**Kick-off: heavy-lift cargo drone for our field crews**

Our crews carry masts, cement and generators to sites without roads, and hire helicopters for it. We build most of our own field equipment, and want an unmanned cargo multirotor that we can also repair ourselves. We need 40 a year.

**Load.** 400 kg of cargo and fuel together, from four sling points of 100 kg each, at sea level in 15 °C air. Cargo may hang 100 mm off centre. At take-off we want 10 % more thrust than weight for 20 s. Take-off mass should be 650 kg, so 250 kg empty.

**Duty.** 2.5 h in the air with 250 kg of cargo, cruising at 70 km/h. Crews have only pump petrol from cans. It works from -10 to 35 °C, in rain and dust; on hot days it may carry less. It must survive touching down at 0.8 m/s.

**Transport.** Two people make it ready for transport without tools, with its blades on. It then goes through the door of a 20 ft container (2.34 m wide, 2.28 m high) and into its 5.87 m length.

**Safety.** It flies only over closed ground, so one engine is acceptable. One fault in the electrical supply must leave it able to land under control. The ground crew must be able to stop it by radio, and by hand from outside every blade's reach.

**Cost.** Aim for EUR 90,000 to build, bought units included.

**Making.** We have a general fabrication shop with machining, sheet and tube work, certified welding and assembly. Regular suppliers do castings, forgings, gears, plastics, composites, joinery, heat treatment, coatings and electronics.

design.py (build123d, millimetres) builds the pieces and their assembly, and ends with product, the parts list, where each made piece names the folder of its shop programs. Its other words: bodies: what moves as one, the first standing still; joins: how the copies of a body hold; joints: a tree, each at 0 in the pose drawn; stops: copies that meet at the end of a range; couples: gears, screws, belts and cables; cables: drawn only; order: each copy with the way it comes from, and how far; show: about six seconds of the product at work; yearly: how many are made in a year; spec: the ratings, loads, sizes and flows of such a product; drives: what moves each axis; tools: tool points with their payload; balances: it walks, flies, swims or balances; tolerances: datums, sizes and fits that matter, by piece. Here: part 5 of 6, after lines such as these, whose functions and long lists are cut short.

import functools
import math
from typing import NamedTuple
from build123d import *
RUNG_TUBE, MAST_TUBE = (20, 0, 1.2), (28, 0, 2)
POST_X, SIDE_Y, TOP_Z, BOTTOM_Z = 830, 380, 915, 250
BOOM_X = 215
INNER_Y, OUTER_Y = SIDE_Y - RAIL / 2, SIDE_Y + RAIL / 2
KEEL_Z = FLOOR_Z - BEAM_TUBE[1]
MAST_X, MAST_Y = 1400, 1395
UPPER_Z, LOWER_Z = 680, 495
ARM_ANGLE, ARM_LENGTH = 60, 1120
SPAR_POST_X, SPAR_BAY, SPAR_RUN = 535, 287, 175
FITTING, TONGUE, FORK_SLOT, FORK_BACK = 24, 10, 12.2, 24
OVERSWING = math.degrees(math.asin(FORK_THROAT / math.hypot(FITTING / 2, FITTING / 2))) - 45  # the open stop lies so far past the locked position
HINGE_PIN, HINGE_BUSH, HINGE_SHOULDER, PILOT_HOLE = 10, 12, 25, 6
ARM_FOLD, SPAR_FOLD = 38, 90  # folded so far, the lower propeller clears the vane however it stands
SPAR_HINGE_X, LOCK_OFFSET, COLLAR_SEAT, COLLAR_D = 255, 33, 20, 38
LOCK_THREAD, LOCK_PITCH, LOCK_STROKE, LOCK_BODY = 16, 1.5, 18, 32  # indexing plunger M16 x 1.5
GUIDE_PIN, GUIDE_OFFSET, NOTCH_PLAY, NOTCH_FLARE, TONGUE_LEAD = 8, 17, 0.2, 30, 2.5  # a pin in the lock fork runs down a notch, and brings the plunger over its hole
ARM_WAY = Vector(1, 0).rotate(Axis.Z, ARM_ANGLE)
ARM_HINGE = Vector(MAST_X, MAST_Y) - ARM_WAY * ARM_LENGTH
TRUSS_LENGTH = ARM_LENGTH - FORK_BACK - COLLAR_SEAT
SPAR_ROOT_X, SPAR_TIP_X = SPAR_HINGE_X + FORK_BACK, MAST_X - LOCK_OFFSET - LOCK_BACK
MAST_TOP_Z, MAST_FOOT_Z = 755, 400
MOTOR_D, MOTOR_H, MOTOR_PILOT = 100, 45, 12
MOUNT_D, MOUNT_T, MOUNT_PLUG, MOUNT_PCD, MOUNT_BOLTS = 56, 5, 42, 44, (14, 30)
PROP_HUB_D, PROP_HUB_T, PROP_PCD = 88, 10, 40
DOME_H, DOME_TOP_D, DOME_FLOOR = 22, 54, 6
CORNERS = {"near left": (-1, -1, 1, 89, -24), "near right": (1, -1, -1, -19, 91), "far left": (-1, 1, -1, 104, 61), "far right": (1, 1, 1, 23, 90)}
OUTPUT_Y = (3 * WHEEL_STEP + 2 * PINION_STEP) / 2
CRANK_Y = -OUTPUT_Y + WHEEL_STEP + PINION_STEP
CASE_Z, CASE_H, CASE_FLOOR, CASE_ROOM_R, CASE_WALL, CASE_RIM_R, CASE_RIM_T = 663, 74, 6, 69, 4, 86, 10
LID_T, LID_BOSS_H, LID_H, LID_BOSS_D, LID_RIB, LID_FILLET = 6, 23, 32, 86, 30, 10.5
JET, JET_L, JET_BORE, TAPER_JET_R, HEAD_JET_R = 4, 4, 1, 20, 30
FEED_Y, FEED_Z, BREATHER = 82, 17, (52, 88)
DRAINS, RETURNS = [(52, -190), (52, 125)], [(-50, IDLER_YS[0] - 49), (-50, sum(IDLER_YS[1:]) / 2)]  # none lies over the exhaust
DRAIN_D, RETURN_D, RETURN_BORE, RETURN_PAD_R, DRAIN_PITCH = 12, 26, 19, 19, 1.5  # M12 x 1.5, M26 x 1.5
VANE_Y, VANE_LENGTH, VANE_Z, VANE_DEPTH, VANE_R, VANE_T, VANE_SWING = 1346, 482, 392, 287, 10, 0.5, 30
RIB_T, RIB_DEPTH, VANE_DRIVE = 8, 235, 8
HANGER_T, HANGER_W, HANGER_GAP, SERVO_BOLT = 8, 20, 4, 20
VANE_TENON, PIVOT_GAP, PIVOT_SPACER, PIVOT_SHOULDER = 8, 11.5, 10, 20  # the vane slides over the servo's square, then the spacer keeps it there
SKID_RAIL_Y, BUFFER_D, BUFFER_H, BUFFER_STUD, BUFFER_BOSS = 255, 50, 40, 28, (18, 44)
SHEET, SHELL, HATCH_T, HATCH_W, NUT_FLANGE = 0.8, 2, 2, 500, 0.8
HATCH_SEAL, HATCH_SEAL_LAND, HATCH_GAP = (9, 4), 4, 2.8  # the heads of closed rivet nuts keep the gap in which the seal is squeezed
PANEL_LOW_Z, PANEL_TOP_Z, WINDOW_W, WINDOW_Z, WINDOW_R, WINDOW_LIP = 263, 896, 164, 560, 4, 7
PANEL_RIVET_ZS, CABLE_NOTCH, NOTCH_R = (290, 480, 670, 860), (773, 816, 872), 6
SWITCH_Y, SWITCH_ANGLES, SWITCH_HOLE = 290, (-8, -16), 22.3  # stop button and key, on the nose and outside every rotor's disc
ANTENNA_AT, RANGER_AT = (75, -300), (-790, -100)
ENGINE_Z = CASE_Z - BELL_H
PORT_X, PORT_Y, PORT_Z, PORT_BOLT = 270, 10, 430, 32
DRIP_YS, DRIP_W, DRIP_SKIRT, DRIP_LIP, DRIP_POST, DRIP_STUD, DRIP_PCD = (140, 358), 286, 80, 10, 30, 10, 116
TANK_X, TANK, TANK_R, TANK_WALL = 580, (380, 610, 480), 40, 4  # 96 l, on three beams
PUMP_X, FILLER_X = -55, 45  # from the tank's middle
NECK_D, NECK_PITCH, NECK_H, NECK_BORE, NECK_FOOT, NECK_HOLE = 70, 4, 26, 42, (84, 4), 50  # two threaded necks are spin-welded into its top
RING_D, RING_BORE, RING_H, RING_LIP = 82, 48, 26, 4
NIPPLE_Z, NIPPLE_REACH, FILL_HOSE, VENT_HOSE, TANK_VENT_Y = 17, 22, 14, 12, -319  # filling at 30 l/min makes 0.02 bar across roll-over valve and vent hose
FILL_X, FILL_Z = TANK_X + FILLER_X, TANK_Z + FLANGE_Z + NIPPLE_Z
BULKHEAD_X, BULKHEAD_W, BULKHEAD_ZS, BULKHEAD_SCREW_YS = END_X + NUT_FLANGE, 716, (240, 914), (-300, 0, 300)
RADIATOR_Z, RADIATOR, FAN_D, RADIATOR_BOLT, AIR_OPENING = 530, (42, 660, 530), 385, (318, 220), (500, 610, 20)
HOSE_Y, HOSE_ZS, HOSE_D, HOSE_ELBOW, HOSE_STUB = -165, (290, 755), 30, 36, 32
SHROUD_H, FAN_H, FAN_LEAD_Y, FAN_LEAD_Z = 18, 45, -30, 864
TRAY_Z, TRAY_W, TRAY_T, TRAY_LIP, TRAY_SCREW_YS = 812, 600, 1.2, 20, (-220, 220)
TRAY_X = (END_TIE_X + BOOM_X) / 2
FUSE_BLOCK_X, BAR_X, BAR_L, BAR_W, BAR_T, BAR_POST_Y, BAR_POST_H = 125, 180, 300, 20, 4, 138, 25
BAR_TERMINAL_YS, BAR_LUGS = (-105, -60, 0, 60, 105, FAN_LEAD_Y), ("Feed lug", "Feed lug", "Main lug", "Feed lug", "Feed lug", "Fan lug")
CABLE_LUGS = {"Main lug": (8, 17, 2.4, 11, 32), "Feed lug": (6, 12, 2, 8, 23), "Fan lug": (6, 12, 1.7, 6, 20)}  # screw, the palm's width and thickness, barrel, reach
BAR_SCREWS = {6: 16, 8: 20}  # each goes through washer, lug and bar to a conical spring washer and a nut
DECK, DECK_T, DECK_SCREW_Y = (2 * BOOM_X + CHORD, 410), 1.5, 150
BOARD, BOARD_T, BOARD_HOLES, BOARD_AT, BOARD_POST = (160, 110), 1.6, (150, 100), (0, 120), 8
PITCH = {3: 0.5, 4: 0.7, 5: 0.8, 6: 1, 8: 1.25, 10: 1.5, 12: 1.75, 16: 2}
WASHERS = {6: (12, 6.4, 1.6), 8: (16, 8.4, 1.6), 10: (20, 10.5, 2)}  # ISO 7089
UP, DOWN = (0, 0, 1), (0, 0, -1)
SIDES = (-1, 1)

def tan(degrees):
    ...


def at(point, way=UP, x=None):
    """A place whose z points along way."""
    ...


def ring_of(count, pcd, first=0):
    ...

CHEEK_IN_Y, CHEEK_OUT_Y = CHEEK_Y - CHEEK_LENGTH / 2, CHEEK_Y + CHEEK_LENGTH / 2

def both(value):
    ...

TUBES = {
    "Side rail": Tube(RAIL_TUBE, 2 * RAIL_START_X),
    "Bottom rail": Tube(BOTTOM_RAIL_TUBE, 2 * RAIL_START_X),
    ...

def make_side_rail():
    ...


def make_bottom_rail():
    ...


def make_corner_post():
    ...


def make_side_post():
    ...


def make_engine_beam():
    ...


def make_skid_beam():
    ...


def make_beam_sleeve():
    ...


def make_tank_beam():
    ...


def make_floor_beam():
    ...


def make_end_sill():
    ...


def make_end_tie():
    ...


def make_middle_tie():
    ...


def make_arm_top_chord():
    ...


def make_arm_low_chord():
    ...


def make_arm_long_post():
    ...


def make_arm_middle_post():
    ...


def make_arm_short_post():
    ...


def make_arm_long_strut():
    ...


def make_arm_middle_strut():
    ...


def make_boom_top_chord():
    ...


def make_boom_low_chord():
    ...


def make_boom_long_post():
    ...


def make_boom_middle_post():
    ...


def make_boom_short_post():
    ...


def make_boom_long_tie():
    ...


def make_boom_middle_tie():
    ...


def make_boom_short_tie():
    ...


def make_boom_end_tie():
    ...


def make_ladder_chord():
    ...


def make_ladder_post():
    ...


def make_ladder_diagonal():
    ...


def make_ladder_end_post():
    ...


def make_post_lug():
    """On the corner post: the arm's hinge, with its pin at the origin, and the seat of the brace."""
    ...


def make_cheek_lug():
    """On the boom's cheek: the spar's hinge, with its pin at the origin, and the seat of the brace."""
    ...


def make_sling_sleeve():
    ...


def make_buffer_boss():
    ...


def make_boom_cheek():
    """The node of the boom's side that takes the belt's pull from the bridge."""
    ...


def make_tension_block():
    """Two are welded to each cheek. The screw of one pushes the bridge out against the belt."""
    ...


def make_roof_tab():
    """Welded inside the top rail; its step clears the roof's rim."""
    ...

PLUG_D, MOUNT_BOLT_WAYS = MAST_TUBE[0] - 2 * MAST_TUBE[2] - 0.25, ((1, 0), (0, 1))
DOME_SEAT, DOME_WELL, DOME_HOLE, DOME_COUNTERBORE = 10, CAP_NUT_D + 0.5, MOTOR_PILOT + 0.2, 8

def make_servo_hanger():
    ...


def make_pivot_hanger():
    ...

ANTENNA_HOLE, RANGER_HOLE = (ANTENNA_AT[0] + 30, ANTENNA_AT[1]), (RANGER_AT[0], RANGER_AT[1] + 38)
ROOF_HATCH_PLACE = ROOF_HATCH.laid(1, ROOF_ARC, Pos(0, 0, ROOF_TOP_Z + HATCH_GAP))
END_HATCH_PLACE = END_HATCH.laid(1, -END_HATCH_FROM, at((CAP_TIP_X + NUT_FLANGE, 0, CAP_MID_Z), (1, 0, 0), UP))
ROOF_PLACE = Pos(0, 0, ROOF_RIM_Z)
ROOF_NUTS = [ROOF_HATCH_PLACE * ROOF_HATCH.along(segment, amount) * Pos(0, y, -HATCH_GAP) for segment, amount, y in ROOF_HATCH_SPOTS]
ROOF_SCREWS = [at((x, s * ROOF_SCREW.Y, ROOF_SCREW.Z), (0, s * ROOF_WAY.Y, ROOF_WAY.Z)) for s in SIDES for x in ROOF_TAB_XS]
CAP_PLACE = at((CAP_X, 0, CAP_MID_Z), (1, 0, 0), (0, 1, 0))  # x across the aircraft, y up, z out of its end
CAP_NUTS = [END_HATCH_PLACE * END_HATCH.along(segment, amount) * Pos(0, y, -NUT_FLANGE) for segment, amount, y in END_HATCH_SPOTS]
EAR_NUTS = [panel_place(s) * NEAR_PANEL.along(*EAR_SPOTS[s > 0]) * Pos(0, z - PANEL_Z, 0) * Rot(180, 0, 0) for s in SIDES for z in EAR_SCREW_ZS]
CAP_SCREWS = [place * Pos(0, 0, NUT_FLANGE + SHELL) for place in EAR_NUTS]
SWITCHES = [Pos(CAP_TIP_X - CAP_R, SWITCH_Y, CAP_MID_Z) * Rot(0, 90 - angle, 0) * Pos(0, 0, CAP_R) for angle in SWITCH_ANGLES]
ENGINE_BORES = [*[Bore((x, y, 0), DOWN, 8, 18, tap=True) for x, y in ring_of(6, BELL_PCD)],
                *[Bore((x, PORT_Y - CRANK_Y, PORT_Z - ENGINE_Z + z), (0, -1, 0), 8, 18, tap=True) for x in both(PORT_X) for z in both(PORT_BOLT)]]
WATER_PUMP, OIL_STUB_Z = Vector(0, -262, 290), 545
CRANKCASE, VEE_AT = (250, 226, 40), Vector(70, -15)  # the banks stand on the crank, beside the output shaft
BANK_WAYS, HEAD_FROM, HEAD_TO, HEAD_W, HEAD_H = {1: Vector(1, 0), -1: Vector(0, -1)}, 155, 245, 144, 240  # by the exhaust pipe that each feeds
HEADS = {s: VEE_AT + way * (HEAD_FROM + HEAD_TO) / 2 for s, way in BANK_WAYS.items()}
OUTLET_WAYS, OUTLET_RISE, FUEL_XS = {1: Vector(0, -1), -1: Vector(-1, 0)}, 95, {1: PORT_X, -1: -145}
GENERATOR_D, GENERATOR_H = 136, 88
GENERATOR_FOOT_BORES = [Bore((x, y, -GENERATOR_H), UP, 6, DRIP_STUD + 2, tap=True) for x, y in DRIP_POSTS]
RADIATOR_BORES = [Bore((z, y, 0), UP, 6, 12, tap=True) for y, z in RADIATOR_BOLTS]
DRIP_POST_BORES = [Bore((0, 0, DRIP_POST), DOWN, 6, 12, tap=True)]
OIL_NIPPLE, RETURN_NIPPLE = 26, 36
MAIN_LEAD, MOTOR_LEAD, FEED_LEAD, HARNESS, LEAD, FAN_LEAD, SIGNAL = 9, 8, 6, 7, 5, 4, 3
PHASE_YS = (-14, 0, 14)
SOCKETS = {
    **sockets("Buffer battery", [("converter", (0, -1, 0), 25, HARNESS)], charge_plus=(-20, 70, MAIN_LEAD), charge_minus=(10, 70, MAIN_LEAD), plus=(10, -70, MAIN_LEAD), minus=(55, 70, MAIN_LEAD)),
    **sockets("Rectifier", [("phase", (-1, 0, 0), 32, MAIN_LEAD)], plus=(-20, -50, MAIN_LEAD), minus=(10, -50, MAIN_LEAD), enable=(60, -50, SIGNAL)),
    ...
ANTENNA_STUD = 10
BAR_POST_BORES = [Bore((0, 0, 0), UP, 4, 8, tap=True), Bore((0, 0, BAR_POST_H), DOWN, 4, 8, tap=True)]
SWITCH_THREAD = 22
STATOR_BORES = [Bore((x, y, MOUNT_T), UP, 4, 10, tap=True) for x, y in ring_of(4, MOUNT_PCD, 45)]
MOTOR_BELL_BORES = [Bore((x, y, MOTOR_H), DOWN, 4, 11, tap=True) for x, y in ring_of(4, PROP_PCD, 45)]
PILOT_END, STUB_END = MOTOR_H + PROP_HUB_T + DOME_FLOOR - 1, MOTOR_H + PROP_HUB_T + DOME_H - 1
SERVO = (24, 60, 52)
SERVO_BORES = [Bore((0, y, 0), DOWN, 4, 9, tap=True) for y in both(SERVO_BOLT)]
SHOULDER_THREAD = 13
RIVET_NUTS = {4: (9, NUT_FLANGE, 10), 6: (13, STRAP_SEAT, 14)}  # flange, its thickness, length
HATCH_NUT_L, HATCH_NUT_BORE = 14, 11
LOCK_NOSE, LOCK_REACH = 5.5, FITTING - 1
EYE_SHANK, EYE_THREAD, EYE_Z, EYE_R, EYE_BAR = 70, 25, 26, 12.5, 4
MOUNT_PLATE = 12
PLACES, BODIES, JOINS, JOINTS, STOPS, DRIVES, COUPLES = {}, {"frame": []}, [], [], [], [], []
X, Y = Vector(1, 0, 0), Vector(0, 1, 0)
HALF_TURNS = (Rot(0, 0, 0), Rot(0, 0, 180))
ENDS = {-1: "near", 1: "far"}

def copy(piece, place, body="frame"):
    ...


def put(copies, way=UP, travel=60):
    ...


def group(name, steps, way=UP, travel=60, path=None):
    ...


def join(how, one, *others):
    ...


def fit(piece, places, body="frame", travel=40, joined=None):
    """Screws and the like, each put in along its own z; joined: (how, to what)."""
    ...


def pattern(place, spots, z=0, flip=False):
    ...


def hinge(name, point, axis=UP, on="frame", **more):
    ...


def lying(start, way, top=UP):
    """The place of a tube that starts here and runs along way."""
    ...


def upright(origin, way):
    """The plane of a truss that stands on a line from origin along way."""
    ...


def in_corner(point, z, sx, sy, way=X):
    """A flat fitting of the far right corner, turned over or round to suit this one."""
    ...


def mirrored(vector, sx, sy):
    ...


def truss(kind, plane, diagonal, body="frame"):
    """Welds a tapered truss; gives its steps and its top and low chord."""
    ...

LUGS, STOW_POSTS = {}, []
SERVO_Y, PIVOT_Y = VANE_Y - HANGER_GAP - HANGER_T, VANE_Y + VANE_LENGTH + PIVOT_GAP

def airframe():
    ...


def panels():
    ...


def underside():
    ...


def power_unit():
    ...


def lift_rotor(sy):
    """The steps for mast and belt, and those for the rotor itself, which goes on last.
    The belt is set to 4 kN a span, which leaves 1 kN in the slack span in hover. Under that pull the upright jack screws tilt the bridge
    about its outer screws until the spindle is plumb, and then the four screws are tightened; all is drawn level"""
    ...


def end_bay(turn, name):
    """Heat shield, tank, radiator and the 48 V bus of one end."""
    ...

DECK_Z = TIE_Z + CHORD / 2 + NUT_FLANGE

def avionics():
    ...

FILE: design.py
def panel_fittings():
    """The windows' edging, and on the far side a coupling through which each tank is filled."""
    steps = [step for sy in SIDES for step in fit("Window edging", [at((0, sy * INNER_Y, PANEL_TOP_Z), Y * sy, -X * sy)], joined=("glue", f"{ENDS[sy].title()} panel-1"))]
    places = [at((x, INNER_Y, FILL_Z), Y) for x in both(FILL_X)]
    return steps + fit("Fuel coupling", places) + fit("Switch nut", [place * Pos(0, 0, -SHEET) * Rot(180, 0, 0) for place in places], travel=50)


def hinge_washers(point, z):
    return fit("Hinge washer", [at((point.X, point.Y, z + s * TONGUE / 2), (0, 0, s)) for s in SIDES], travel=20)


def hinge_pins(point, zs, body):
    return fit("Hinge screw", [Pos(point.X, point.Y, z + FITTING / 2 - HINGE_SHOULDER) for z in zs], body, 50) + fit("Nut M8", [at((point.X, point.Y, z + FITTING / 2 - HINGE_SHOULDER), DOWN) for z in zs], body, 20)


def control_rotor(name, arm, mast, foot, sense, angle):
    """One motor with its propeller; foot is the mast's end, z outward."""
    out = foot.z_axis.direction
    spin = Pos(foot.position) * Rot(0, 0, angle) * Rot(180 * (out.Z < 0), 0, 0)
    motor = [copy("Motor stator", foot, arm), copy("Motor bell", spin, name)]
    mount = copy("Motor mount", foot, arm)
    join("glue", mount, mast)
    steps = group(f"{name} motor", put(motor, out) + put(mount, -out) + fit("Screw M4x12", pattern(foot, ring_of(4, MOUNT_PCD, 45), flip=True), arm), out)
    for way, z in zip(map(Vector, MOUNT_BOLT_WAYS), MOUNT_BOLTS):
        across = lambda s: foot * Pos(0, 0, -z) * at(way * s * MAST_TUBE[0] / 2, way * s)
        steps += fit("Screw M5x35", [across(1)], arm) + fit("Nut M5", [across(-1)], arm, 15)
    hub = Pos(foot.position + out * (MOTOR_H + PROP_HUB_T / 2)) * Rot(0, 0, angle) * Pos(0, 0, -PROP_HUB_T / 2)
    steps += put(copy("Anticlockwise propeller" if sense > 0 else "Clockwise propeller", hub, name), out, 40) + put(copy("Propeller dome", spin * Pos(0, 0, MOTOR_H + PROP_HUB_T), name), out, 40)
    steps += fit("Screw M4x30", pattern(spin, ring_of(4, PROP_PCD, 45), MOTOR_H + PROP_HUB_T + DOME_SEAT), name, 50)
    hinge(name, foot.position, (0, 0, sense), arm)
    DRIVES.append({"joint": name, "by": motor, "rated": 5, "peak": 8, "speed": 21600})
    return steps + fit("Cap nut" if out.Z > 0 else "Nut M10", [spin * Pos(0, 0, MOTOR_H + PROP_HUB_T + DOME_FLOOR)], name)


def corner(name, sx, sy, sense, upper_angle, lower_angle):
    """The folding arm and spar, locked together at the mast, and the coaxial pair. Folded, the spar is strapped to the ladder and the arm to the brace."""
    arm, spar, way, levels = f"{name} arm", f"{name} spar", mirrored(ARM_WAY, sx, sy), (UPPER_Z, LOWER_Z)
    pivot, mast_at, spar_pivot = mirrored(ARM_HINGE, sx, sy), Vector(sx * MAST_X, sy * MAST_Y), Vector(sx * SPAR_HINGE_X, sy * MAST_Y)
    frame, chords = truss("Arm", upright(tuple(pivot + way * FORK_BACK), way), "strut" if sx > 0 else "tie", arm)
    forks = [copy("Fork", in_corner(tuple(ARM_HINGE), z, sx, sy, ARM_WAY), arm) for z in (TOP_Z, BOTTOM_Z)]
    mast = copy("Corner mast", lying(mast_at + Vector(0, 0, MAST_FOOT_Z), UP, X), arm)
    collars = [copy("Mast collar", in_corner((MAST_X, MAST_Y), z, sx, sy), arm) for z in levels]
    for chord, fork, collar in zip(chords, forks, collars):
        join("weld", chord, fork, collar)
        join("weld", collar, mast)
    frame += put(forks, -way) + group(f"{name} corner mast", put(mast) + put(collars[1], UP, 280) + put(collars[0], UP, 100), way)
    steps = hinge_washers(pivot, TOP_Z) + group(arm, frame, way) + hinge_pins(pivot, (TOP_Z, BOTTOM_Z), arm)

    plane = upright((0, sy * MAST_Y), X)
    chords = [copy("Spar chord", plane * Pos(min(sx * SPAR_ROOT_X, sx * SPAR_TIP_X), z, 0), spar) for z in levels]
    xs = sorted(sx * x for x in (SPAR_ROOT_X + 7, *[SPAR_POST_X + k * SPAR_BAY for k in range(3)], SPAR_TIP_X - 7))
    webs = [copy(piece, plane * Pos(x, 0, 0) * TUBES[piece].place, spar) for piece, spots in (("Spar post", xs), ("Spar diagonal", [x - SPAR_RUN - 20 for x in xs[1:]])) for x in spots]
    roots = [copy("Fork", in_corner((SPAR_HINGE_X, MAST_Y), z, sx, sy), spar) for z in levels]
    latches = [at((sx * (MAST_X - LOCK_OFFSET), sy * MAST_Y, z), inward, -X * sx) for z, inward in zip(levels, (DOWN, UP))]
    tips = [copy("Lock fork", place, spar) for place in latches]
    for k, chord in enumerate(chords):
        join("weld", chord, *webs, roots[k], tips[k])
    guides = [step for tip, place in zip(tips, latches) for step in fit("Guide pin", [place * Pos(GUIDE_OFFSET, 0, -FITTING / 2)], spar, 30, ("press", tip))]
    steps += hinge_washers(spar_pivot, UPPER_Z) + group(spar, put(chords[1]) + put(webs, Y) + put(chords[0]) + put(roots, -X * sx) + put(tips, X * sx) + guides, Y * sy) + hinge_pins(spar_pivot, levels, spar)

    unlocked = {f"{name} {level} lock": LOCK_STROKE for level in ("upper", "lower")}
    hinge(spar, spar_pivot, (0, 0, sx * sy), range=[0, SPAR_FOLD], after=unlocked)
    for lock, place in zip(unlocked, latches):
        seat, inward = place * Pos(0, 0, FITTING / 2), tuple(place.z_axis.direction)
        plunger = [copy("Lock pin", seat, lock), copy("Lock body", seat, spar)]
        steps += put(plunger, inward, 30)
        JOINTS.append({"name": lock, "type": "slide", "on": spar, "moves": lock, "at": list(seat.position), "axis": list(inward), "range": [0, LOCK_STROKE], "holds_by": plunger})  # by the spring inside
    hinge(arm, pivot, (0, 0, sx * sy), range=[-OVERSWING, ARM_FOLD], after={**unlocked, spar: SPAR_FOLD})
    # Open, the guide pins in their notches place spar and mast, and no hinge stands on a stop. Unlocked and unstrapped, an arm bears 95 N sideways at its mast.
    post_lug, cheek_lug, guide = LUGS[sx, sy]["Post lug"][0], LUGS[sx, sy]["Cheek lug"][0], guides[0]["put"][0]
    for joint, angle, *pair in ((arm, -OVERSWING, forks[0], post_lug), (arm, ARM_FOLD, forks[0], post_lug), (spar, 0, guide, collars[0]), (spar, SPAR_FOLD, roots[0], cheek_lug)):
        STOPS.append({"joint": joint, "at": angle, "between": pair})
    steps += control_rotor(f"{name} upper rotor", arm, mast, at(mast_at + Vector(0, 0, MAST_TOP_Z), UP, X), sense, upper_angle)
    return steps + control_rotor(f"{name} lower rotor", arm, mast, at(mast_at + Vector(0, 0, MAST_FOOT_Z), DOWN, X), -sense, lower_angle)


def vane(name, sx, sy):
    body, out = f"{name} vane", Y * sy
    station = lambda y: at((sx * BOOM_X, sy * y, VANE_Z), out, -X * sy)
    servo = [copy("Servo case", station(SERVO_Y)), copy("Servo shaft", station(SERVO_Y), body)]
    skin, ribs = copy("Vane skin", station(VANE_Y), body), [copy("Drive rib", station(VANE_Y), body), copy("Pivot rib", station(VANE_Y + VANE_LENGTH - RIB_T), body)]
    join("glue", skin, *ribs)
    steps = put(servo, -out, 30) + fit("Screw M4x14", pattern(station(SERVO_Y), [(0, y) for y in both(SERVO_BOLT)], HANGER_T))
    steps += group(body, put(skin) + put(ribs[0], -out) + put(ribs[1], out), path=[list(out * (VANE_TENON + 0.5)), [0, 0, -60]])
    hinge(body, station(VANE_Y).position, tuple(Y), range=[-VANE_SWING, VANE_SWING])
    DRIVES.append({"joint": body, "by": servo, "rated": 7, "peak": 14, "speed": 120})
    return steps + put(copy("Pivot spacer", station(VANE_Y + VANE_LENGTH), body), X * sx) + fit("Pivot screw", [station(VANE_Y + VANE_LENGTH)], body)


def cover():
    roof = copy("Roof", ROOF_PLACE)
    parts = put(roof) + fit("Hatch nut", ROOF_NUTS, joined=("crimp", roof)) + fit("Hatch seal", [ROOF_PLACE], joined=("glue", roof))
    steps = group("roof", parts, UP, 100) + fit("Cover screw", ROOF_SCREWS)
    steps += put(copy("Roof hatch", ROOF_HATCH_PLACE), UP, 30) + fit("Hatch screw", [place * Pos(0, 0, HATCH_GAP + HATCH_T) for place in ROOF_NUTS], travel=20)
    for sy in SIDES:
        steps += fit("Cover nut", [turn * place for turn in HALF_TURNS for place in EAR_NUTS if (turn * place).position.Y * sy > 0], travel=15, joined=("crimp", f"{ENDS[sy].title()} panel-1"))
    for turn, name, s in zip(HALF_TURNS, ("right", "left"), (1, -1)):
        cap = copy("Switch cap" if s > 0 else "End cap", turn * CAP_PLACE)
        parts = put(cap) + fit("Cover nut", [turn * place for place in CAP_NUTS], joined=("crimp", cap))
        if s > 0:
            parts += fit("Stop button", SWITCHES[:1], travel=50) + fit("Key switch", SWITCHES[1:], travel=50) + fit("Switch nut", [place * Pos(0, 0, -SHELL - 0.15) * Rot(180, 0, 0) for place in SWITCHES], travel=50)
        steps += group(f"{name} cap", parts, X * s, 100) + fit("Cover screw", [turn * place for place in CAP_SCREWS], travel=15)
        steps += put(copy("End hatch", turn * END_HATCH_PLACE), X * s) + fit("Hatch screw", [turn * place * Pos(0, 0, NUT_FLANGE + HATCH_T) for place in CAP_NUTS], travel=20)
    return steps


def assemble():
    steps = airframe() + panels() + underside() + power_unit() + panel_fittings()
    masts, rotors = zip(*map(lift_rotor, SIDES))
    steps += sum(masts, [])
    for turn, name in zip(HALF_TURNS, ("right", "left")):
        steps += end_bay(turn, name)
    steps += avionics()
    for name, row in CORNERS.items():
        steps += vane(name, *row[:2]) + corner(name, *row)
    for post, place in STOW_POSTS:
        strap = copy("Stow strap", place)
        join("tie", strap, post)
        steps += [{"put": [strap], "in_place": "wound"}]
    return steps + cover() + sum(rotors, [])


ORDER = assemble()

# ---------------------------------------------------------------- cables and hoses
# Rails
#   48 V, two buses of 135 A (300 A peak): generator > three phases of 35 mm2 > step-up rectifier > buffer battery > 300 A fuse > contactor > fuse block (mains 35 mm2);
#     over 80 A each four speed controllers (10 mm2), and over 30 A the radiator's fan (4 mm2). The bare bar is the minus side.
#     A bus drives the upper rotors of its own end and the lower rotors of the other, so that every corner keeps a rotor if one bus fails.
#     The generators' voltage falls with the lift rotors' speed, from 47 V at full load to 33 V at 300 kg; the rectifiers hold 49 V over all of it.
#     At 300 kg they have 2 x 4.4 kW, and steering and fans take 5.2 kW
#   12 V, 40 A: alternator > starter battery > starter; over 25 A the engine controller (ignition, injectors, two pumps), which sleeps without ignition; over 20 A the control board,
#     and there in each of two channels: 3 A fuse > key switch > converter and stop chain; the stop relay's contact > over 4 A each two servos, and over 1.1 A contactor coil and ignition
#   5 V, 2 x 1 A: each channel's converter > the flight controller's two inlets (with satellite receiver and ground sensor), and over diodes the radio modem
#   12 V in reserve, 2 x 25 A: each buffer battery > 15 A fuse > isolated converter, which sleeps with the key out > over diodes the control board (right) or the engine controller (left).
#     It stands below the alternator's voltage, and so takes over only when the first supply drops
# Drivers and inputs
#   control rotors: a speed controller each, three phases of 6 mm2 along the arm's low chord; pulse input from the control board
#   vanes: servos with their own driver and position sensor; 12 V and pulses from the control board, along the bottom rail and the boom's low chord
#   lift rotors: the engine controller sets the throttle, on the flight controller's word; its harness carries the speed and heat sensors
#   rectifiers: at full throttle the engine controller switches them off for up to 30 s, so that the lift rotors get all the power; the buffer batteries then feed the control rotors
#   stop: key switch, stop button and the modem's remote stop have a contact in each channel. A channel's relay feeds one contactor and two servos, and lets their pulses pass;
#     either holds the ignition. With the key out, the board takes no current
# All runs are tied to the tubes every 150 mm; the ties and hose clips are left off

CABLES = []
RED, BLACK_LEAD = "red rubber", "black rubber"
# The control board's plugs, from its middle
BOARD_PLUGS = {"battery": (-58, -45), "engine controller": (-38, -45), "flight controller": (4, -46), "converter": (26, -45), "modem": (48, -45),
               "stop button": (44, 45), "key switch": (59, 45), "near left vane": (-27, 47), "far left vane": (-9, 47), "far right vane": (9, 47), "near right vane": (27, 47),
               **{f"{end} {k}": (s * 72, 14 * k - 28) for end, s in (("left", -1), ("right", 1)) for k in range(5)}}
CROSS_LEAD_Y, CROSS_LEAD_ZS, VANE_LEAD_Y = 318, (883, 891), 335


def cable(d, *corners, finish=BLACK_LEAD):
    """Straight runs between corners, which are rounded. A corner is a point on the frame, or (body, point)."""
    bodies, points = zip(*[(c[0], Vector(c[1])) if isinstance(c, tuple) and isinstance(c[0], str) else ("frame", Vector(c)) for c in corners])
    ways = [(b - a).normalized() for a, b in zip(points, points[1:])]
    through = [(bodies[0], points[0], ways[0])]
    for body, point, before, after in zip(bodies[1:], points[1:], ways, ways[1:]):
        lead = max(3.3 * d * tan(before.get_angle(after) / 2), d)
        through += [(body, point - before * lead, before), (body, point + after * lead, after)]
    through.append((bodies[-1], points[-1], ways[-1]))
    CABLES.append({"d": d, "finish": finish, "through": [[body, [round(v, 2) for v in point], [round(v, 4) + 0 for v in way]] for body, point, way in through]})


def plug(piece, label, k=0):
    return (PLACES[piece][k] * SOCKETS[piece][label][0]).position


def board_plug(label):
    return Vector(*BOARD_AT, DECK_Z + BOARD_POST + BOARD_T) + Vector(BOARD_PLUGS[label])


def level(point, z):
    return Vector(point.X, point.Y, z)


def arch(d, a, b, z, *via, finish=BLACK_LEAD):
    """Up from one plug, level through these points, and down to the other."""
    cable(d, a, level(a, z), *[(x, y, z) for x, y in via], level(b, z), b, finish=finish)


def motor_lead(start, via, z, sx, sy, upper):
    """From a speed controller through the panel's notch, down the corner post, past the hinge's axis and along the low chord."""
    way, x, arm = mirrored(ARM_WAY, sx, sy), sx * (CABLE_NOTCH[1] - 21 + 12 * upper), f"{ENDS[sy]} {'right' if sx > 0 else 'left'} arm"
    side, root = mirrored(ARM_WAY.rotate(Axis.Z, -90), sx, sy), mirrored(ARM_HINGE, sx, sy)
    beside = lambda s, out, above: (arm, level(root + way * (FORK_BACK + s) + side * out, BOTTOM_Z + (LOWER_Z - BOTTOM_Z) * s / TRUSS_LENGTH + above))
    above, inside = 15 + 9 * upper, sy * (CROSS_LEAD_Y - 18 * upper)
    mast = beside(ARM_LENGTH - FORK_BACK, 35, above)[1]
    cable(MOTOR_LEAD, start, level(start, z), *[(along, inside, z) for along in (*via, x)], (x, sy * (SIDE_Y + 4), z), (x, sy * (SIDE_Y + 4), BOTTOM_Z + 200), (x, sy * (OUTER_Y + 8), BOTTOM_Z + 120),
          level(root + side * 13, BOTTOM_Z + 36 + 9 * upper), beside(60, 13.5, above + 3), beside(130, 13.5, above), beside(TRUSS_LENGTH - 110, 13.5, above), (arm, mast), (arm, level(mast, MAST_TOP_Z if upper else MAST_FOOT_Z)))


def bay_cables(k, end, s):
    """The right bay; the left one is the same, turned half round."""
    at_bay = lambda x, y, z: Vector(s * x, s * y, z)
    own = lambda piece, label: plug(piece, label, k)
    fused = lambda n: own("Fuse block", f"way{n}")

    def from_lug(n, out):
        _, _, palm, barrel, reach = CABLE_LUGS[BAR_LUGS[n]]
        return [at_bay(TRAY_X + BAR_X + reach + x, BAR_TERMINAL_YS[n], TRAY_Z + TRAY_T + BAR_POST_H + BAR_T + (barrel + palm) / 2) for x in (0, out)]

    for n, y in enumerate(PHASE_YS):
        inlet, z = own("Rectifier", f"phase{n}"), CASE_Z - GENERATOR_H / 2
        cable(MAIN_LEAD, at_bay(math.sqrt(GENERATOR_D**2 / 4 - y**2), OUTPUT_Y + y, z), at_bay(165, OUTPUT_Y + y, z), Vector(s * 165, inlet.Y, z + 90), Vector(s * 165, inlet.Y, inlet.Z), inlet)
    arch(MAIN_LEAD, own("Rectifier", "plus"), own("Buffer battery", "charge_plus"), 928, finish=RED)
    arch(MAIN_LEAD, own("Rectifier", "minus"), own("Buffer battery", "charge_minus"), 928)
    cable(HARNESS, own("Buffer battery", "converter"), own("Converter", "battery"), finish=RED)
    arch(SIGNAL, plug("Engine controller", f"{end}_rectifier"), own("Rectifier", "enable"), 970, (-120 + s * 25, -70), (s * 250, -70))
    arch(MAIN_LEAD, own("Buffer battery", "plus"), own("Main fuse", "line"), 928, finish=RED)
    arch(MAIN_LEAD, own("Main fuse", "load"), own("Contactor", "line"), 912, finish=RED)
    arch(MAIN_LEAD, own("Contactor", "load"), fused(2), 912, finish=RED)
    (start, bend), end_at = from_lug(2, 34), own("Buffer battery", "minus")
    cable(MAIN_LEAD, start, bend, level(bend, 918), at_bay(TRAY_X + 40, -30, 926), level(end_at, 926), end_at)
    arch(SIGNAL, board_plug(f"{end} 2"), own("Contactor", "coil"), 946, (s * 250, s * 120))
    for n, (sy, lane) in enumerate((sy, lane) for sy in SIDES for lane in (1, 0)):
        controller = lambda label: plug("Speed controller", label, 4 * k + n)
        post = (1, 0, 3, 4)[n]
        arch(FEED_LEAD, fused(post), controller("plus"), 870, *[(s * (TRAY_X + 105), s * sy * 195)] * lane, finish=RED)
        (start, bend), z = from_lug(post, 24), 892 + 8 * lane
        cable(FEED_LEAD, start, bend, level(bend, z), level(controller("minus"), z), controller("minus"))
        arch(SIGNAL, board_plug(f"{end} {post if s > 0 else 4 - post}"), controller("signal"), 938 + 4 * lane, (s * 250, 120 + 6 * s * (post - 2)), (s * 470, s * sy * (170 + 5 * lane)))
        if lane:
            motor_lead(controller("motor"), [s * 500], CROSS_LEAD_ZS[k], -s, s * sy, upper=False)
        else:
            motor_lead(controller("motor"), [], 885, s, s * sy, upper=True)

    plus, minus = (at_bay(BULKHEAD_X + x, FAN_LEAD_Y, RADIATOR_Z + RADIATOR[2] / 2) for x in (32, 22))
    arch(FAN_LEAD, fused(5), plus, FAN_LEAD_Z + 4, finish=RED)
    start, bend = from_lug(5, 15)
    cable(FAN_LEAD, start, bend, level(bend, FAN_LEAD_Z - 4) + X * s * 30, level(minus, FAN_LEAD_Z - 4), minus)
    pump = at_bay(TANK_X + PUMP_X, 0, FILL_Z)
    rise = lambda y, z, label: (at_bay(185, y, z), at_bay(185, y, 880), Vector(s * 185, -DECK[1] / 2 - 25, 900), Vector(s * 185, -DECK[1] / 2 - 25, 976), level(plug("Engine controller", label), 976), plug("Engine controller", label))
    cable(LEAD, pump + Y * s * NIPPLE_REACH, pump + Y * s * 50, *rise(50, FILL_Z, f"{end}_pump"))
    union = Vector(FUEL_XS[s], CRANK_Y, PORT_Z + HEAD_H / 2)
    cable(10, pump - X * s * NIPPLE_REACH, at_bay(335, 0, FILL_Z), Vector(s * 335, CRANK_Y, 640), level(union, 610), union)  # fuel
    cable(FILL_HOSE, (s * FILL_X, INNER_Y - 44, FILL_Z), (s * FILL_X, NIPPLE_REACH, FILL_Z))
    cable(VENT_HOSE, (s * FILL_X, -NIPPLE_REACH, FILL_Z), (s * FILL_X, TANK_VENT_Y, FILL_Z), (s * FILL_X, TANK_VENT_Y, KEEL_Z - 10))  # overboard
    x, y, (low, high) = s * (BULKHEAD_X + SHEET - HOSE_ELBOW), -TANK[1] / 2 - 42, HOSE_ZS  # coolant: from the head to the header tank, and from the foot to the pump
    outlet = HEADS[s] + OUTLET_WAYS[s] * HEAD_W / 2 + Vector(0, CRANK_Y, PORT_Z + OUTLET_RISE)
    cable(HOSE_D, outlet, outlet + OUTLET_WAYS[s] * 60, (s * PORT_X, y, outlet.Z), (x, y, high), (x, HOSE_Y - HOSE_STUB, high))
    cable(HOSE_D, (x, HOSE_Y - HOSE_STUB, low), (x, y, low), (s * 335, y, low), WATER_PUMP + X * s * 140, WATER_PUMP + X * s * 40)


def deck_cables():
    edge, top = -DECK[1] / 2 - 45, DECK_Z + 58
    arch(HARNESS, plug("Flight controller", "board"), board_plug("flight controller"), top + 5)
    arch(SIGNAL, plug("Flight controller", "satellite"), plug("Satellite receiver", "data"), top - 6)
    arch(LEAD, plug("Radio modem", "board"), board_plug("modem"), top - 8, (0, 60))
    arch(LEAD, plug("Engine controller", "board"), board_plug("engine controller"), top + 2)
    arch(HARNESS, plug("Converter", "output"), board_plug("converter"), top - 22, (250, -70), finish=RED)
    start, end = plug("Engine controller", "converter"), plug("Converter", "output", 1)
    cable(HARNESS, start, (-250, start.Y, start.Z), (-250, end.Y, start.Z), level(end, start.Z), end, finish=RED)
    start, end = plug("Starter battery", "board"), board_plug("battery")
    cable(LEAD, start, start + Y * 38, (70, 40, start.Z), (end.X, 40, start.Z), level(end, start.Z), end, finish=RED)
    start, end = plug("Starter battery", "engine_controller"), plug("Engine controller", "battery")
    cable(HARNESS, start, start - X * 25, level(end, start.Z + 12), end, finish=RED)
    start, end = plug("Engine controller", "engine"), Vector(-80, CRANK_Y - CRANKCASE[1] / 2, 565)
    cable(HARNESS, start, (start.X, edge, start.Z), (start.X - 25, edge, 600), (end.X, edge + 30, end.Z), end)
    start, starter = plug("Starter battery", "plus"), Vector(70, CRANK_Y + 135, ENGINE_Z - 25)
    cable(MAIN_LEAD, start, (start.X, edge - 14, start.Z), (start.X, edge - 14, 850), (140, starter.Y, 760), (140, starter.Y, ENGINE_Z + 45), level(starter, ENGINE_Z + 45), starter, finish=RED)
    start, earth = plug("Starter battery", "minus"), Vector(112, CRANK_Y + 50, ENGINE_Z - 10)
    cable(MAIN_LEAD, start, (start.X, edge, start.Z), (start.X, edge, 862), level(earth, 765), earth)
    start, end = Vector(-LID_RIB / 2 - OIL_NIPPLE, FEED_Y, CASE_Z + CASE_H + FEED_Z), Vector(-112, CRANK_Y + 50, ENGINE_Z - 10)
    cable(8, start, (end.X, start.Y, start.Z), level(end, 680), end)  # gear oil
    for port in RETURNS:
        cable(RETURN_D, (*port, CASE_Z - RETURN_NIPPLE), (*port, OIL_STUB_Z))
    start, end = Vector(ANTENNA_AT[0] + 11, ANTENNA_AT[1], KEEL_Z - 11), plug("Radio modem", "antenna")
    cable(SIGNAL, start, (*ANTENNA_HOLE, start.Z), (*ANTENNA_HOLE, 245), (175, -335, 275), (175, -335, 560), (190, edge, 700), (190, edge, top), (190, -55, top), level(end, top), end)
    start, end = plug("Ground sensor", "data"), plug("Flight controller", "ground")
    cable(SIGNAL, start, (*RANGER_HOLE, start.Z), (*RANGER_HOLE, 790), (-340, RANGER_HOLE[1], 790), (-192, edge, 790), (-192, edge, top + 4), (-192, -62, top + 4), level(end, top + 4), end)
    for k, (label, place) in enumerate(zip(("stop button", "key switch"), SWITCHES)):
        start, behind, end, y, z = (place * Pos(0, 0, -44)).position, (place * Pos(0, 0, -66)).position, board_plug(label), FAN_LEAD_Y + 5.5, FAN_LEAD_Z + 2.8 - 5.6 * k
        cable(LEAD, start, behind, (behind.X, SWITCH_Y - 20, 800), (880, 180, z), (880, y, z), (780, y, z), (740, 20 + 8 * k, 905), (620, 90 + 8 * k, 935), (250, 150 + 8 * k, top - 20), level(end, top - 20), end)
    for name, (sx, sy, *_) in CORNERS.items():  # through the corner's notch, down the post, and along the bottom rail to the boom
        start, z, post, face = board_plug(f"{name} vane"), top - 22 if sy > 0 else top + 12, CABLE_NOTCH[0] + 10, OUTER_Y + 3.5
        chord = lambda y: (BOOM_X + 14, y, BOTTOM_Z + 14 + (LOWER_Z - BOTTOM_Z) * (y - OUTER_Y) / (CHEEK_IN_Y - OUTER_Y))
        past_the_units = [(sx * 8 - 4, 40, z), (sx * 8 - 4, edge + 30, z)] * (sy < 0)
        run = [(72, VANE_LEAD_Y, top - 22), (150, VANE_LEAD_Y, 890), (post, VANE_LEAD_Y, 890), (post, SIDE_Y + 4, 890), (post, SIDE_Y + 4, 420), (post, face, 340), (post, face, 278), (post - 45, face, BOTTOM_Z + 4), (BOOM_X + 40, face, BOTTOM_Z + 4),
               chord(430), chord(1080), (BOOM_X + 14, 1160, VANE_Z), (BOOM_X, 1240, VANE_Z), (BOOM_X, SERVO_Y - SERVO[2], VANE_Z)]
        cable(LEAD, start, level(start, z), *past_the_units, *[(sx * x, sy * y, height) for x, y, height in run])


bay_cables(0, "right", 1)
bay_cables(1, "left", -1)
deck_cables()
# ---------------------------------------------------------------- pieces


def made(material, finish, *names):
    return {name: {"folder": name.lower().replace(" ", "_"), "material": material, "finish": finish} for name in names}


def bought(name, finish, material=None, grams=None, threads=(), **more):
    return {"bought": name, "finish": finish, **({"material": material} if material else {}), **({"grams": grams} if grams else {}), **({"threads": list(threads)} if threads else {}), **more}


def thread(male, d, z0, z1, pitch=None):
    return {"male": male, "d": d, "pitch": pitch or PITCH[d], "from": [0, 0, z0], "to": [0, 0, z1]}


def tapped(bores):
    return [{"male": False, "d": b.d, "pitch": b.pitch, "from": list(b.mouth), "to": list(Vector(b.mouth) + Vector(b.way) * b.depth)} for b in bores]


def cased(piece, name, grams, finish="black plastic"):
    return {piece: bought(name, finish, "aluminium", grams)}


ALLOY, HARD_ALLOY, SHEET_ALLOY = "aluminium 6061-T6", "aluminium 7075-T6", "aluminium 5052-H32"
SILVER, COVER_GREY, BLACK = "#b4b6ba paint", "#93a2ab", "#1c1c1e paint"
ENGINE = "piston motor: superbike petrol engine, 90 degree V4, 1103 cm3, liquid-cooled, 164 kW at 13000 rpm; its own gearbox in top gear, 2.25 to 1, gives 270 N m at 5800 rpm; with starter, oil cooler and 12 V alternator"
CLUTCH, GENERATOR = "centrifugal clutch with rubber damper, 300 N m", "permanent-magnet generator 48 V 6.5 kW at 3100 rpm"
MOTOR, SERVO_UNIT = "brushless outrunner motor 100 mm, 90 KV, 48 V 3 kW", "geared servo actuator 12 V 2 A, 14 N m, with position sensor"
TAPER, BUFFER = "taper roller bearing 32006, 30 x 55 x 17", "engine mount, rubber between steel plates, 40 x 30, tapped M8 12 deep"
MAST_ROLLERS, FOOT_ROLLERS, HEAD_ROLLERS = "taper roller bearing 30207, 35 x 72 x 18.25", "spherical roller bearing 22206 C3, 30 x 62 x 20", "spherical roller bearing 22207 C3, 35 x 72 x 23"
SKID_BUFFER = "rubber buffer between steel plates, 50 x 40, stud M10x28 and tapped M10 12 deep"
RADIATOR_UNIT = "radiator 660 x 530 x 42 with header tank, 1.2 bar cap, thermostat and guarded fan 48 V 850 W, stubs on the"
PLUNGER = "long-stroke spring indexing plunger M16x1.5, pin 10, stroke 18, with rest position"
BUTTON_HEADS = ("M4x8", "M4x14", "M6x10", "M6x30", "M10x25")
PIECES = {
    **made(ALLOY, SILVER, *[name for name in TUBES if name not in ("Skid rail", "Rail sleeve", "Skid tie")], "Sling sleeve", "Buffer boss", "Post lug", "Cheek lug", "Mast collar", "Fork", "Lock fork", "Boom cheek", "Tension block", "Roof tab", "Servo hanger", "Pivot hanger"),
    **made("alloy steel 42CrMo4", BLACK, "Skid", "Skid strut", "Skid rail", "Rail sleeve", "Skid tie"),
    **made("stainless steel 304", "stainless steel", "Exhaust pipe", "Exhaust flange", "Tail pipe", "Tank strap"),
    **made(ALLOY, "aluminium", "Gear case", "Gear lid", "Gallery cover", "Clutch bell", "Hub plate", "Cap nut", "Motor mount"),
    **made(ALLOY, "black anodised", "Propeller dome", "Pulley cap", "Drum lid", "Drum flange", "Drive rib", "Pivot rib"),
    **made(HARD_ALLOY, "black anodised", "Rotor hub", "Drive pulley", "Rotor drum"),
    **made(HARD_ALLOY, "aluminium", "Bridge"),
    **made("case-hardening steel 16MnCr5", "blackened steel", "Gear wheel", "Pinion shaft"),
    **made("alloy steel 42CrMo4", "steel", "Idler shaft", "Output shaft"),
    **made("alloy steel 42CrMo4", "zinc steel", "Spindle", "Lift mast"),
    **made("steel C45", "steel", "Bearing retainer"),
    **made("steel C45", "blackened steel", "Pulley hub", "Drum liner"),
    **made("beech", BLACK, "Near lift rotor", "Far lift rotor"),
    **made(SHEET_ALLOY, BLACK, "Vane skin"),
    **made(SHEET_ALLOY, f"{COVER_GREY} paint", "Near panel", "Far panel", "Belly pan"),
    **made(SHEET_ALLOY, "aluminium", "Bulkhead", "Heat shield", "Drip tray", "Power tray", "Avionics deck", "Bridge shim"),
    **made("ASA", f"{COVER_GREY} plastic", "Roof", "End cap", "Switch cap"),
    **made("ASA", "#2a2a2c plastic", "Roof hatch", "End hatch"),
    **made("HDPE", "black plastic", "Fuel tank"),
    **made("copper", "copper", "Bus bar"),
    **made("FR4", "green", "Control board"),
    "Engine": bought(ENGINE, "#202022 paint", "aluminium", 62000, tapped(ENGINE_BORES)),
    "Crankshaft": bought(ENGINE, "steel", "steel", 11000),
    "Clutch hub": bought(CLUTCH, "steel", "steel", 2600),
    "Clutch drum": bought(CLUTCH, "steel", "steel", 1400),
    "Generator stator": bought(GENERATOR, BLACK, "aluminium", 2900, tapped(GENERATOR_FOOT_BORES)),
    "Generator rotor": bought(GENERATOR, "steel", "steel", 1300),
    "Silencer": bought("exhaust silencer 120 x 280, two inlets 45, one a sliding socket with graphite seal, outlet 60", "stainless steel", "stainless steel 304", 1800),
    "Exhaust clamp": bought("butt-joint band clamp for 60 mm pipe", "stainless steel", "stainless steel 304", 160),
    "Exhaust gasket": bought("exhaust port gasket 42, graphite on steel", "steel", "stainless steel 304", 10),
    "Exhaust wrap": bought("exhaust wrap, woven basalt band 50 x 1.5 in two layers, with stainless ties", "#8a7a5c", "fabric", 130, flexible=True),  # basalt cloth, good to 700 C
    "Silencer wrap": bought("silencer wrap, woven basalt band 50 x 1.5 in two layers, with stainless ties", "#8a7a5c", "fabric", 270, flexible=True),
    "Drip post": bought("male-female hexagon standoff M6 x 30 + 10, 10 across flats", "zinc steel", "zinc steel", 19, [thread(True, 6, 0, -DRIP_STUD), *tapped(DRIP_POST_BORES)]),
    "Radiator": bought(f"{RADIATOR_UNIT} right", BLACK, "aluminium", 6100, tapped(RADIATOR_BORES)),
    "Left radiator": bought(f"{RADIATOR_UNIT} left", BLACK, "aluminium", 6100, tapped(RADIATOR_BORES)),
    "Filler cap": bought("tank flange 67 with filling nipple and roll-over vent valve", "black plastic", "acetal (POM)", 60),
    "Tank neck": bought("spin-weld tank neck, thread 70 x 4, bore 42", "black plastic", "HDPE", 65, [thread(True, NECK_D, NECK_H, NECK_FOOT[1], NECK_PITCH)]),
    "Lock ring": bought("tank lock ring, thread 70 x 4", "black plastic", "acetal (POM)", 50, [thread(False, NECK_D, RING_LIP - RING_H, 0, NECK_PITCH)]),
    "Neck seal": bought("flat seal 42 x 56 x 2.5, fkm", "black rubber", "rubber FKM", 5),
    "Fuel coupling": bought("dry-break fuel coupling, panel mount M22x1.5", "aluminium", "aluminium", 45, [thread(True, SWITCH_THREAD, -14, 0, 1.5)]),
    "Fuel pump": bought("in-tank fuel pump 12 V 60 W with flange 67, sprung swirl pot and level sender", "black plastic", "acetal (POM)", 420),
    "Motor stator": bought(MOTOR, BLACK, "aluminium", 620, tapped(STATOR_BORES)),
    "Motor bell": bought(MOTOR, BLACK, "aluminium", 380, [*tapped(MOTOR_BELL_BORES), thread(True, 10, PILOT_END, STUB_END)]),
    "Anticlockwise propeller": bought("carbon propeller 35 x 11 inch, anticlockwise", "#1c1c1e plastic", "carbon fibre", 210),
    "Clockwise propeller": bought("carbon propeller 35 x 11 inch, clockwise", "#1c1c1e plastic", "carbon fibre", 210),
    "Servo case": bought(SERVO_UNIT, "aluminium", "aluminium", 220, tapped(SERVO_BORES)),
    "Servo shaft": bought(SERVO_UNIT, "steel", "steel", 25),
    "Belt": bought("timing belt 8MGT-2520-62, Poly Chain GT form, polyurethane with carbon cords, 62 wide, endless, 2520 long, 315 teeth", "black rubber", "TPU", 730, flexible=True),
    **cased("Buffer battery", "lithium battery 12S 44.4 V 16 Ah with protection, thermistor and an outlet fused at 15 A", 4000),
    **cased("Speed controller", "brushless speed controller 48 V 100 A", 200),
    **cased("Rectifier", "active three-phase rectifier with step-up regulator, 24 to 48 V 150 A in, 49 V out, with enable input", 900, "aluminium"),
    **cased("Converter", "isolated converter 48 V to 12 V 25 A, with enable input", 500, "aluminium"),
    **cased("Contactor", "contactor 48 V 300 A with precharge, coil 12 V", 400),
    **cased("Main fuse", "fuse 58 V 300 A in holder", 90),
    **cased("Fuse block", "covered fuse block 58 V 300 A with four fuses of 80 A and one of 30 A", 330),
    **cased("Engine controller", "engine control unit 12 V with two supply inlets over diodes", 400, "aluminium"),
    **cased("Starter battery", "lithium iron phosphate battery 12 V 8 Ah with protection, thermistor and fused outlets", 1200),
    **cased("Radio modem", "radio modem 5 V 1 W with two remote stop contacts", 70),
    **cased("Satellite receiver", "two-system satellite receiver with compass 5 V", 90),
    **cased("Flight controller", "flight controller 5 V with two supply inlets, damped inertial sensors and barometer", 110, "aluminium"),
    **cased("Ground sensor", "laser ground-distance sensor 5 V", 50),
    "Antenna": bought("stub antenna 868 MHz", "black plastic", "ABS", 30, [thread(True, 4, 0, -ANTENNA_STUD)]),
    "Bar insulator": bought("stand-off insulator 18 x 25, M4", "red plastic", "PBT-GF30 V0", 14, tapped(BAR_POST_BORES)),
    **{piece: bought(f"tubular cable lug {area} mm2, M{CABLE_LUGS[piece][0]}, tinned", "zinc steel", "copper", grams) for piece, area, grams in (("Main lug", 35, 12), ("Feed lug", 10, 4), ("Fan lug", 4, 2))},
    **{f"Conical washer M{d}": bought(f"conical spring washer DIN 6796 M{d}", "blackened steel", "spring steel", grams) for d, grams in ((6, 1.4), (8, 3.1))},
    "Stop button": bought("emergency stop button 22 mm, 40 mm head, 2 NC", "red plastic", "PA6", 56, [thread(True, SWITCH_THREAD, -14, 0, 1.5)]),
    "Key switch": bought("key selector switch 22 mm, 2 NO", "black plastic", "PA6", 60, [thread(True, SWITCH_THREAD, -14, 0, 1.5)]),
    "Switch nut": bought("panel nut M22x1.5", "black plastic", "PA6", 4, [thread(False, SWITCH_THREAD, 0, 6, 1.5)]),
    "Bearing cup": bought(TAPER, "ground steel", "bearing steel 100Cr6", 56),
    "Bearing cone": bought(TAPER, "ground steel", "bearing steel 100Cr6", 114),
    "Shaft seal": bought("rotary shaft seal 30 x 47 x 7, type A, fkm", "black rubber", "rubber", 16),
    **{piece: bought(name, "ground steel", "bearing steel 100Cr6", grams) for name, pair in ((MAST_ROLLERS, (("Mast cup", 115), ("Mast cone", 210))), (FOOT_ROLLERS, (("Foot ring", 105), ("Foot rollers", 180))),
                                                                                             (HEAD_ROLLERS, (("Head ring", 155), ("Head rollers", 285)))) for piece, grams in pair},
    "Pulley seal": bought("rotary shaft seal 35 x 47 x 7, type A, fkm", "black rubber", "rubber", 12),
    "Drum seal": bought("rotary shaft seal 40 x 72 x 7, type A, nbr", "black rubber", "rubber", 35),
    "Buffer stud": bought(SKID_BUFFER, "blackened steel", "zinc steel", 48, [thread(True, 10, 0, BUFFER_STUD)]),
    "Buffer plate": bought(SKID_BUFFER, "blackened steel", "zinc steel", 43, [thread(False, 10, 0, MOUNT_PLATE)]),
    "Buffer rubber": bought(SKID_BUFFER, "black rubber", "rubber", 80),
    "Hinge washer": bought("plain thrust washer 10 x 18 x 1", "black plastic", "acetal (POM)", 0.3),
    "Stow strap": bought("cinch strap, woven band 20 x 1.5, 500 long, hook and loop", "#b4b6ba", "fabric", 9, flexible=True),
    "Spring stack": bought("nine conical spring washers DIN 6796 M8, 8.4 x 18 x 2, stacked in series, 23.4 long when free", "blackened steel", "spring steel", 28),
    "Hub washer": bought("heavy washer DIN 7349 M20, 21 x 44 x 8", "zinc steel", "zinc steel", 74),
    "Mount plate": bought(BUFFER, "zinc steel", "zinc steel", 25, [thread(False, 8, 0, MOUNT_PLATE)]),
    "Mount rubber": bought(BUFFER, "black rubber", "rubber", 35),
    "Hinge bush": bought("wrapped composite bush 10 x 12 x 10", "bronze", "steel strip with bronze and PTFE lining", 2.6),
    "Hinge screw": bought("shoulder screw 10 x 25, M8, baked after zinc plating, ISO 7379", "zinc steel", "alloy steel 12.9", 30, [thread(True, 8, 0, -SHOULDER_THREAD)]),
    "Pivot screw": bought("shoulder screw 10 x 20, M8, baked after zinc plating, ISO 7379", "zinc steel", "alloy steel 12.9", 20, [thread(True, 8, 0, -SHOULDER_THREAD)]),
    "Lock body": bought(PLUNGER, "stainless steel", "stainless steel 304", 40, [thread(True, LOCK_THREAD, 0, -LOCK_NOSE, LOCK_PITCH)]),
    "Lock pin": bought(PLUNGER, "stainless steel", "stainless steel 304", 45),
    "Sling eye": bought("swivel eye bolt M10, shank 70, 400 kg in any direction", "blackened steel", "alloy steel 42CrMo4", 150, [thread(True, 10, EYE_THREAD - EYE_SHANK, -EYE_SHANK)]),
    "Wheel key": bought("parallel key DIN6885 A 10 x 8 x 32", "steel", "steel C45", 19),
    "Pulley key": bought("parallel key DIN6885 A 10 x 8 x 56", "steel", "steel C45", 34),
    "Drain plug": bought("magnetic screw plug DIN908 M12x1.5 with seal", "zinc steel", "mild steel S235", 10, [thread(True, DRAIN_D, 0, -6, DRAIN_PITCH)]),
    "Breather": bought("breather plug M12x1.5", "brass", "brass", 22, [thread(True, DRAIN_D, 0, -6, DRAIN_PITCH)]),
    "Oil nipple": bought("hose nipple M12x1.5 with seal", "brass", "brass", 22, [thread(True, DRAIN_D, 0, -6, DRAIN_PITCH)]),
    "Return nipple": bought("hose nipple M26x1.5 with seal, bore 19", "aluminium", "aluminium", 25, [thread(True, RETURN_D, 0, -12, DRAIN_PITCH)]),
    "Oil jet": bought("oil jet M4, bore 1.0, hexagon socket", "brass", "brass", 0.3, [thread(True, JET, 0, -JET_L)]),
    "Cup shim": bought("shim ring 45 x 55 x 0.5, steel, DIN 988", "steel", "steel", 3),
    "Spindle shim": bought("shim ring 12 x 18 x 0.5, steel, DIN 988", "steel", "steel", 0.5),
    "Support ring": bought("support ring S 35 x 45 x 2.5, hardened spring steel, DIN 988", "steel", "spring steel", 12),
    "Pivot spacer": bought("spacer sleeve 10.2 x 16 x 10", "black plastic", "PA6", 1.4),
    "Strap washer": bought("large washer ISO 7093 M6, 6.4 x 18 x 1.6", "zinc steel", "zinc steel", 2.8),
    "Rivet": bought("blind rivet ISO 15977, 4 x 8", "aluminium", "aluminium AlMg3.5", 0.7, set=True),
    **{piece: bought(f"blind rivet nut M{d}, flat head, steel", "zinc steel", "zinc steel", grams, [thread(False, d, RIVET_NUTS[d][1], -RIVET_NUTS[d][2])]) for piece, d, grams in (("Cover nut", 4, 1.4), ("Strap nut", 6, 4))},
    "Cable grommet": bought("open cable grommet 43 x 24, EPDM", "black rubber", "rubber", 2),
    "Window edging": bought("edge trim, EPDM, lip 7, 840 long", "#93a2ab rubber", "rubber EPDM", 26),
    "Hatch seal": bought("self-adhesive sealing strip, EPDM sponge, E profile 9 x 4, 3850 long", "black rubber", "foam", 45),
    "Hatch nut": bought("blind rivet nut M4, closed end, spacer head 2.8, steel", "zinc steel", "zinc steel", 2.8, [thread(False, 4, HATCH_GAP, -HATCH_NUT_BORE)]),
    "Small grommet": bought("rubber grommet for a 12 mm hole, 12 x 8", "black rubber", "rubber", 0.8),
    "Large grommet": bought("rubber grommet for a 25 mm hole, 25 x 19", "black rubber", "rubber", 2.5),
    "Post plug": bought("ribbed tube end plug 25 x 25 x 2.5", "#b4b6ba plastic", "polyethylene", 4),
    "Ladder plug": bought("ribbed tube end plug 20 x 20 x 1.5", "#b4b6ba plastic", "polyethylene", 3),
    "Rail plug": bought("ribbed tube end plug 25 x 25 x 2", "black plastic", "polyethylene", 4),
    "Skid plug": bought("ribbed tube end plug, round 28 x 1.5", "black plastic", "polyethylene", 4),
    **{name: bought(f"{'ISO7380' if name[6:] in BUTTON_HEADS else 'ISO4762'} {name[6:]}", "blackened steel") for name in PLACES if name.startswith("Screw M")},
    "Hub screw": bought("ISO10642 M8x90", "zinc steel"),
    "Cover screw": bought("ISO7380 M4x12", "zinc steel"),
    "Hatch screw": bought("ISO7380 M4x12", "blackened steel"),
    "Nut M5": bought("ISO7040 M5", "zinc steel"),
    "Nut M8": bought("ISO7040 M8", "zinc steel"),
    "Nut M10": bought("ISO7040 M10", "blackened steel"),
    "Sling nut": bought("ISO7040 M10", "zinc steel"),
    **{f"Washer M{d}": bought(f"ISO7089 M{d}", "zinc steel") for d in WASHERS},
    "Bell bolt": bought("ISO4017 M8x20", "zinc steel"),
    "Drive pin": bought("ISO2338 10x35", "steel"),
    "Guide pin": bought("ISO2338 8x24", "steel"),
    "Nut M20": bought("ISO10511 M20x1.5", "zinc steel"),
    "Jack screw": bought("ISO4026 M8x45", "blackened steel"),

    **{f"Plain nut M{d}": bought(f"ISO4032 M{d}", "zinc steel") for d in BAR_SCREWS},
    "Clinch nut": bought("CLINCH M4", "zinc steel"),
    "Dowel": bought("ISO2338 6x16", "steel"),
    "Standoff": bought("STANDOFF M3x8", "zinc steel"),
}


def copies(name, piece):
    return [place * piece for place in PLACES[name]]


if __name__ == "__main__":
    assembly = Compound(children=[
        *copies("Side rail", make_side_rail()),  # Side rail
        *copies("Bottom rail", make_bottom_rail()),  # Bottom rail
        *copies("Engine beam", make_engine_beam()),  # Engine beam
        *copies("Skid beam", make_skid_beam()),  # Skid beam
        *copies("Tank beam", make_tank_beam()),  # Tank beam
        *copies("Floor beam", make_floor_beam()),  # Floor beam
        *copies("Corner post", make_corner_post()),  # Corner post
        *copies("Side post", make_side_post()),  # Side post
        *copies("End sill", make_end_sill()),  # End sill
        *copies("End tie", make_end_tie()),  # End tie
        *copies("Middle tie", make_middle_tie()),  # Middle tie
        *copies("Roof tab", make_roof_tab()),  # Roof tab
        *copies("Beam sleeve", make_beam_sleeve()),  # Beam sleeve
        *copies("Sling sleeve", make_sling_sleeve()),  # Sling sleeve
        *copies("Buffer boss", make_buffer_boss()),  # Buffer boss
        *copies("Boom top chord", make_boom_top_chord()),  # Boom top chord
        *copies("Boom low chord", make_boom_low_chord()),  # Boom low chord
        *copies("Boom long post", make_boom_long_post()),  # Boom long post
        *copies("Boom middle post", make_boom_middle_post()),  # Boom middle post
        *copies("Boom short post", make_boom_short_post()),  # Boom short post
        *copies("Boom long tie", make_boom_long_tie()),  # Boom long tie
        *copies("Boom middle tie", make_boom_middle_tie()),  # Boom middle tie
        *copies("Boom short tie", make_boom_short_tie()),  # Boom short tie
        *copies("Boom end tie", make_boom_end_tie()),  # Boom end tie
        *copies("Boom cheek", make_boom_cheek()),  # Boom cheek
        *copies("Ladder chord", make_ladder_chord()),  # Ladder chord
        *copies("Ladder post", make_ladder_post()),  # Ladder post
        *copies("Ladder diagonal", make_ladder_diagonal()),  # Ladder diagonal
        *copies("Ladder end post", make_ladder_end_post()),  # Ladder end post
        *copies("Servo hanger", make_servo_hanger()),  # Servo hanger
        *copies("Pivot hanger", make_pivot_hanger()),  # Pivot hanger
        *copies("Tension block", make_tension_block()),  # Tension block
        *copies("Post lug", make_post_lug()),  # Post lug
        *copies("Cheek lug", make_cheek_lug()),  # Cheek lug
        *copies("Arm top chord", make_arm_top_chord()),  # Arm top chord
        *copies("Arm low chord", make_arm_low_chord()),  # Arm low chord
        *copies("Arm long post", make_arm_long_post()),  # Arm long post
        *copies("Arm middle post", make_arm_middle_post()),  # Arm middle post
        *copies("Arm short post", make_arm_short_post()),  # Arm short post
        *copies("Arm long strut", make_arm_long_strut()),  # Arm long strut
        *copies("Arm middle strut", make_arm_middle_strut()),  # Arm middle strut
